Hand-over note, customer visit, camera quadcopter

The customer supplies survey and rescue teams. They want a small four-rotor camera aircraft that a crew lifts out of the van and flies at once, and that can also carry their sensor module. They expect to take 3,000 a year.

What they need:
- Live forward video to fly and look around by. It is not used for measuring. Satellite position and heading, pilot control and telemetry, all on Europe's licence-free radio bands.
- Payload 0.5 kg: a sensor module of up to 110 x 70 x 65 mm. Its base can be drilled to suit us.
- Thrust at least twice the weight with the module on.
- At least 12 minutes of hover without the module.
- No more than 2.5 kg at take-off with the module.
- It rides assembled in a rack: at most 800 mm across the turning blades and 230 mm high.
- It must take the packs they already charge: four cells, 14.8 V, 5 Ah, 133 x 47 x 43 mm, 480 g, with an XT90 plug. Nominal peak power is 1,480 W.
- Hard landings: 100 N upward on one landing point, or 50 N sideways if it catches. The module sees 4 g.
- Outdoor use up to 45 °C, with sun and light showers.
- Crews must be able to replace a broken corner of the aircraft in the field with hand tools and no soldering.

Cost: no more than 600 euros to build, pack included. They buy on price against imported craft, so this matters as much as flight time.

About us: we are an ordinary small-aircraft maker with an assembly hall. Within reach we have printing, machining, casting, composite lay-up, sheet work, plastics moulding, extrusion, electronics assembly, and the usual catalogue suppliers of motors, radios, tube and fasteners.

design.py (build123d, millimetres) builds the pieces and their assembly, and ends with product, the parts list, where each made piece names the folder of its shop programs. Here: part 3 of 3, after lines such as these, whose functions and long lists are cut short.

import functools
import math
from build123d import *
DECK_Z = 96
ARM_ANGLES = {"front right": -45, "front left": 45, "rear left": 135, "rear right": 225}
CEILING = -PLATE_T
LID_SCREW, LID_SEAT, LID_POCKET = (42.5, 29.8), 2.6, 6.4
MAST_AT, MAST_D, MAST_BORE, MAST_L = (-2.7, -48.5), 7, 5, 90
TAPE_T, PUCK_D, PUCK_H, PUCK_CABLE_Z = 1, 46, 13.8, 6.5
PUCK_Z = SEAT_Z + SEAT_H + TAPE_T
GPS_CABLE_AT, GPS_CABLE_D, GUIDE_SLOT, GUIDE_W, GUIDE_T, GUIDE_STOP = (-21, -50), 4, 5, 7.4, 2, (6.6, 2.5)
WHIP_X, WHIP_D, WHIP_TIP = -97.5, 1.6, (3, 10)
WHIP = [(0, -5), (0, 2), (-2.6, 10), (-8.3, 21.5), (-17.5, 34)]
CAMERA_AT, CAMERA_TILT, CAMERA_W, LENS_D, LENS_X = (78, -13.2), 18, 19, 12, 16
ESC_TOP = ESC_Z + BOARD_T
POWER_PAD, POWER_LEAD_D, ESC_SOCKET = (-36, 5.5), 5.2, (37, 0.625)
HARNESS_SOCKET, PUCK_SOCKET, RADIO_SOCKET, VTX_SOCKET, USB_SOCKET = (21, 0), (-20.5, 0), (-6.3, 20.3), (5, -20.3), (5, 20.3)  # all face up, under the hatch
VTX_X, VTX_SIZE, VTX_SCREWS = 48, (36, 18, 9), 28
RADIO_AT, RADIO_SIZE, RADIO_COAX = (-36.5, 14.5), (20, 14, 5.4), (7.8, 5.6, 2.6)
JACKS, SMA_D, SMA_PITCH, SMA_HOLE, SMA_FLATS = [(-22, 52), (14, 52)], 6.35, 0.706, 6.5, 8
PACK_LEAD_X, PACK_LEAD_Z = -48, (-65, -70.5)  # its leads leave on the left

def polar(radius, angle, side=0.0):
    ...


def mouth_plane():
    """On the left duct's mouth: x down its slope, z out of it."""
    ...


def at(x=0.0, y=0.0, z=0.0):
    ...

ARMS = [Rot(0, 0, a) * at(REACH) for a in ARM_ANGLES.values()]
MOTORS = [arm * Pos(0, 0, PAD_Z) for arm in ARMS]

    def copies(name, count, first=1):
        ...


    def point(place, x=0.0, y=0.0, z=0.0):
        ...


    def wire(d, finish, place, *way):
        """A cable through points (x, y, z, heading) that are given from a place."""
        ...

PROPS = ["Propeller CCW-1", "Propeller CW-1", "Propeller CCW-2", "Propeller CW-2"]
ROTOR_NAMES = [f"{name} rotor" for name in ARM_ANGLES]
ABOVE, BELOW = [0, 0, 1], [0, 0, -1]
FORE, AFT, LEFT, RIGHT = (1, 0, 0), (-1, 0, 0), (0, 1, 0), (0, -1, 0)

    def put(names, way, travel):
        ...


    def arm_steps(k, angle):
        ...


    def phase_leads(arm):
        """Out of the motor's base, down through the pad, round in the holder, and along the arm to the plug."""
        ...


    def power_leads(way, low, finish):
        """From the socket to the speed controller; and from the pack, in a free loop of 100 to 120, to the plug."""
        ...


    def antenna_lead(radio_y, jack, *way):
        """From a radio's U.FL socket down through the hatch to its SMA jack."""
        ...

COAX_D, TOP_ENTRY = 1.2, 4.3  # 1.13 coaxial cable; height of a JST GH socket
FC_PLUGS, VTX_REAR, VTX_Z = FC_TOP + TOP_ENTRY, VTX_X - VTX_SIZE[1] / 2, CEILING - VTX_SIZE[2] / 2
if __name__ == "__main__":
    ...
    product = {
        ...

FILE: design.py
        # Rails
        #   14.8 V, 100 A peak: pack, XT90, two 10 AWG leads, planes of the speed controller. Pulling the XT90 is the stop that isolates all.
        #   14.8 V, 1 A: from the speed controller's slow 2 A fuse through the nine-wire harness to the flight controller;
        #     on to the video transmitter through a fast 0.5 A fuse of its own.
        #   5 V, 2 A: step-down converter on the flight controller; puck, camera and each radio hang on a current-limited switch of their own.
        #   3.3 V, 0.6 A: regulator for processor and sensors, fed through diodes from that converter or from the USB socket.
        # Loads
        #   Motors 1 to 4: one six-transistor bridge each, MR30 plug, three 16 AWG leads through the arm; no brake, no encoder.
        #     Each bridge has a shunt: its controller holds 25 A, its comparator cuts the gates at 50 A, and the harness carries the sum of the four.
        #     Each bridge has five 10 uF ceramics across its transistors for the switching edges, and a 330 uF polymer hybrid capacitor for the ripple.
        #   Puck: ten-wire cable to the flight controller. Its safety switch and the pilot's disarm command are inputs of the processor, which then ends
        #     the four bridges' signals, as a reset by its watchdog does; a bridge without a signal stops.
        #   Control receiver, telemetry radio: four wires each, and a coaxial lead each to a stub antenna under the belly.
        #   Video transmitter: six wires; camera: three wires to it; whip: its coaxial lead.
        "cables": [
            *[lead for place in ARMS for lead in phase_leads(place)],
            *power_leads(1, PACK_LEAD_Z[0], "red silicone"), *power_leads(-1, PACK_LEAD_Z[1], "black silicone"),
            wire(1.6, "white plastic", at(), (*HARNESS_SOCKET, FC_PLUGS, ABOVE), (29, 0.3, FC_PLUGS + 8, FORE), (*ESC_SOCKET, FC_PLUGS, BELOW), (*ESC_SOCKET, ESC_TOP + TOP_ENTRY, BELOW)),
            wire(GPS_CABLE_D, "black rubber", at(), (MAST_AT[0] - PUCK_D / 2 - 2, MAST_AT[1], PUCK_Z + PUCK_CABLE_Z, AFT), (-51.5, -49.5, 72, BELOW),
                 (-38, -50, 32, (0.55, 0, -0.83)), (*GPS_CABLE_AT, CEILING / 2, BELOW), (GPS_CABLE_AT[0], -37.5, -13.2, LEFT), (GPS_CABLE_AT[0], -25, -5.6, (0, 0.46, 0.89)),
                 (PUCK_SOCKET[0], -12.5, 2, LEFT), (*PUCK_SOCKET, FC_PLUGS, BELOW)),
            *[wire(1.6, "white plastic", at(), (RADIO_AT[0] + RADIO_SIZE[0] / 2, way * RADIO_AT[1], 4.8, FORE), (-18, way * RADIO_AT[1], 5, FORE),
                   (RADIO_SOCKET[0], way * RADIO_SOCKET[1], FC_PLUGS, BELOW)) for way in (1, -1)],
            antenna_lead(RADIO_AT[1], JACKS[0], (-20, 21.5, -2, (0, 0.4, -0.92)), (-21, 34, -9, LEFT)),
            antenna_lead(-RADIO_AT[1], JACKS[1], (-18, -7.5, 6, (0.95, 0.3, 0)), (4, 4, 4, (0.75, 0.62, -0.2)), (13, 22, -4, (0.1, 0.92, -0.38)), (14, 36, -9, LEFT)),
            wire(1.8, "white plastic", at(), (*VTX_SOCKET, FC_PLUGS, ABOVE), (13, -18, -2, (0.96, 0.28, 0)), (VTX_REAR, -11, VTX_Z, FORE)),
            wire(1.6, "black plastic", at(), (CAMERA_AT[0] - 5.7, 0, CAMERA_AT[1] - 1.9, AFT), (VTX_REAR + VTX_SIZE[1], -8, VTX_Z, AFT)),
            wire(COAX_D, "black plastic", at(), (VTX_REAR, 11, VTX_Z, AFT), (28, 21, -5, (-0.35, 0.94, 0)), (14, 33, -4.5, AFT), (-22, 33, -4.5, AFT),
                 (-70, 7, -11, (-0.9, -0.4, 0)), (-91, 0, -11, AFT), (WHIP_X, 0, WHIP[0][1], ABOVE)),
        ],
        "order": [
            {"put": ["Bottom plate-1"]},
            put(copies("Clinch nut", 4, 11), ABOVE, 5), put(copies("Stack stud", 4), BELOW, 30),

            put(copies("Spacer", 4), ABOVE, 30), put("Thermal pad-1", ABOVE, 30), put("Pack pad-1", BELOW, 5),
            put(["Power socket-1", *copies("Antenna jack", 2)], ABOVE, 12),
            put([*copies("Button screw", 2, 7), *copies("Jack nut", 2)], BELOW, 10),
            {"group": "camera", "steps": [{"put": ["Camera bracket-1"]}, put(["Camera-1", "Lens-1"], ABOVE, 25),
                                          put("Module screw-1", RIGHT, 10), put("Module screw-2", LEFT, 10)]},
            put("@camera", ABOVE, 10), put(copies("Shell screw", 2, 11), BELOW, 12),
            {"group": "speed controller", "steps": [{"put": ["Speed controller-1"]}, put(copies("Motor socket", 4), ABOVE, 10)]},
            put("@speed controller", ABOVE, 25), put(copies("Spacer", 4, 5), ABOVE, 25),
            *[step for k, angle in enumerate(ARM_ANGLES.values()) for step in arm_steps(k, angle)],
            *[put(f"@arm {k + 1}", (*polar(1, angle), 0), 45) for k, angle in enumerate(ARM_ANGLES.values())],
            put(copies("Root screw", 16, 17), BELOW, 10),
            {"group": "flight controller", "steps": [{"put": ["Flight controller-1"]}, put([*copies("Damper", 4), "Barometer foam-1"], ABOVE, 8)]},
            put("@flight controller", ABOVE, 25), put(copies("Stack nut", 4), ABOVE, 10),
            # The whip's lead is laid forward while the body is open; it and the other leads are plugged in through the hatch
            {"group": "tail", "steps": [{"put": ["Tail-1"]}, put("Antenna grommet-1", ABOVE, 5), put("Whip antenna-1", ABOVE, 10)]},
            put("@tail", AFT, 30), put(copies("Shell screw", 2, 9), BELOW, 12),
            {"group": "deck", "steps": [{"put": ["Deck-1"]}, put([*copies("Clinch nut", 10), "Video transmitter-1"], BELOW, 5), put(copies("Module screw", 2, 3), ABOVE, 10)]},
            put("@deck", ABOVE, 20), put([*copies("Root screw", 16), *copies("Shell screw", 2, 5)], ABOVE, 12),
            put("Mast foot-1", ABOVE, 20), put(copies("Button screw", 4), ABOVE, 25), put("Mast-1", ABOVE, 20), put("Puck seat-1", ABOVE, 20),
            put(copies("Clamp screw", 2), RIGHT, 10), put(copies("Clamp nut", 2), LEFT, 4),
            put("Puck tape-1", ABOVE, 5), put("Satellite receiver-1", ABOVE, 5),
            # The puck's plug goes in under the deck from the open side; its cable follows sideways into the slot, in the slit grommet
            put("Cable grommet-1", RIGHT, 20), put("Cable guide-1", RIGHT, 20),
            put(copies("Radio tape", 2), ABOVE, 5), put(["Control receiver-1", "Telemetry radio-1"], ABOVE, 5),
            {"group": "left side", "steps": [{"put": ["Side panel left-1"]}, put("Louvre-1", mouth_plane().z_dir, 6)]},
            {"group": "right side", "steps": [{"put": ["Side panel right-1"]}, put("Louvre-2", mouth_plane().z_dir, 6)]},
            put("@left side", LEFT, 15), put("@right side", RIGHT, 15), put("Nose-1", FORE, 45),
            put([*copies("Shell screw", 4), *copies("Button screw", 2, 5)], ABOVE, 12),
            put(copies("Pack stop", 2), BELOW, 20), put([*copies("Shell screw", 2, 7), *copies("Stop screw", 4)], BELOW, 16),
            put("Lid-1", ABOVE, 20), put(copies("Standoff", 4), ABOVE, 25),
            put(["Control antenna-1", "Telemetry antenna-1"], BELOW, 8),
            put(PROPS, ABOVE, 20), put(copies("Propeller nut", 4), ABOVE, 10),
            # Between its stops; the straps are then fed over the bottom plate and closed round it
            put(["Battery sleeve-1", "Battery cells-1", "Battery end pad-1", "Battery board-1"], BELOW, 60),
            {"put": copies("Strap", 2), "in_place": "threaded"},
            put("Power plug-1", BELOW, 12),
        ],
        "show": [{"move": dict(zip(ROTOR_NAMES, turns)), "seconds": 1.5, "steady": True}
                 for turns in ((360, 360, 360, 360), (1440, 1440, 1440, 1440), (2880, 2160, 2880, 2160), (3600, 2880, 4320, 3600))],
        # Loads: a rotor's standing thrust at full torque (all four arms are alike), the payload in a 4 g landing, a hard landing, and a leg that catches sideways
        "spec": {"grams": 1600, "volts": 14.8, "watts": 1480,
                 "loads": [{"on": "Motor base-1", "newtons": 14, "way": ABOVE, "at": point(MOTORS[0])},
                           {"on": "Deck-1", "newtons": 20, "way": BELOW, "at": point(at(*LID_SCREW))}]
                 + [{"on": "Leg-1", "newtons": newtons, "way": list(way), "at": point(ARMS[0], 0, 0, -DECK_Z)} for newtons, way in ((100, ABOVE), (50, FORE))]},
    }
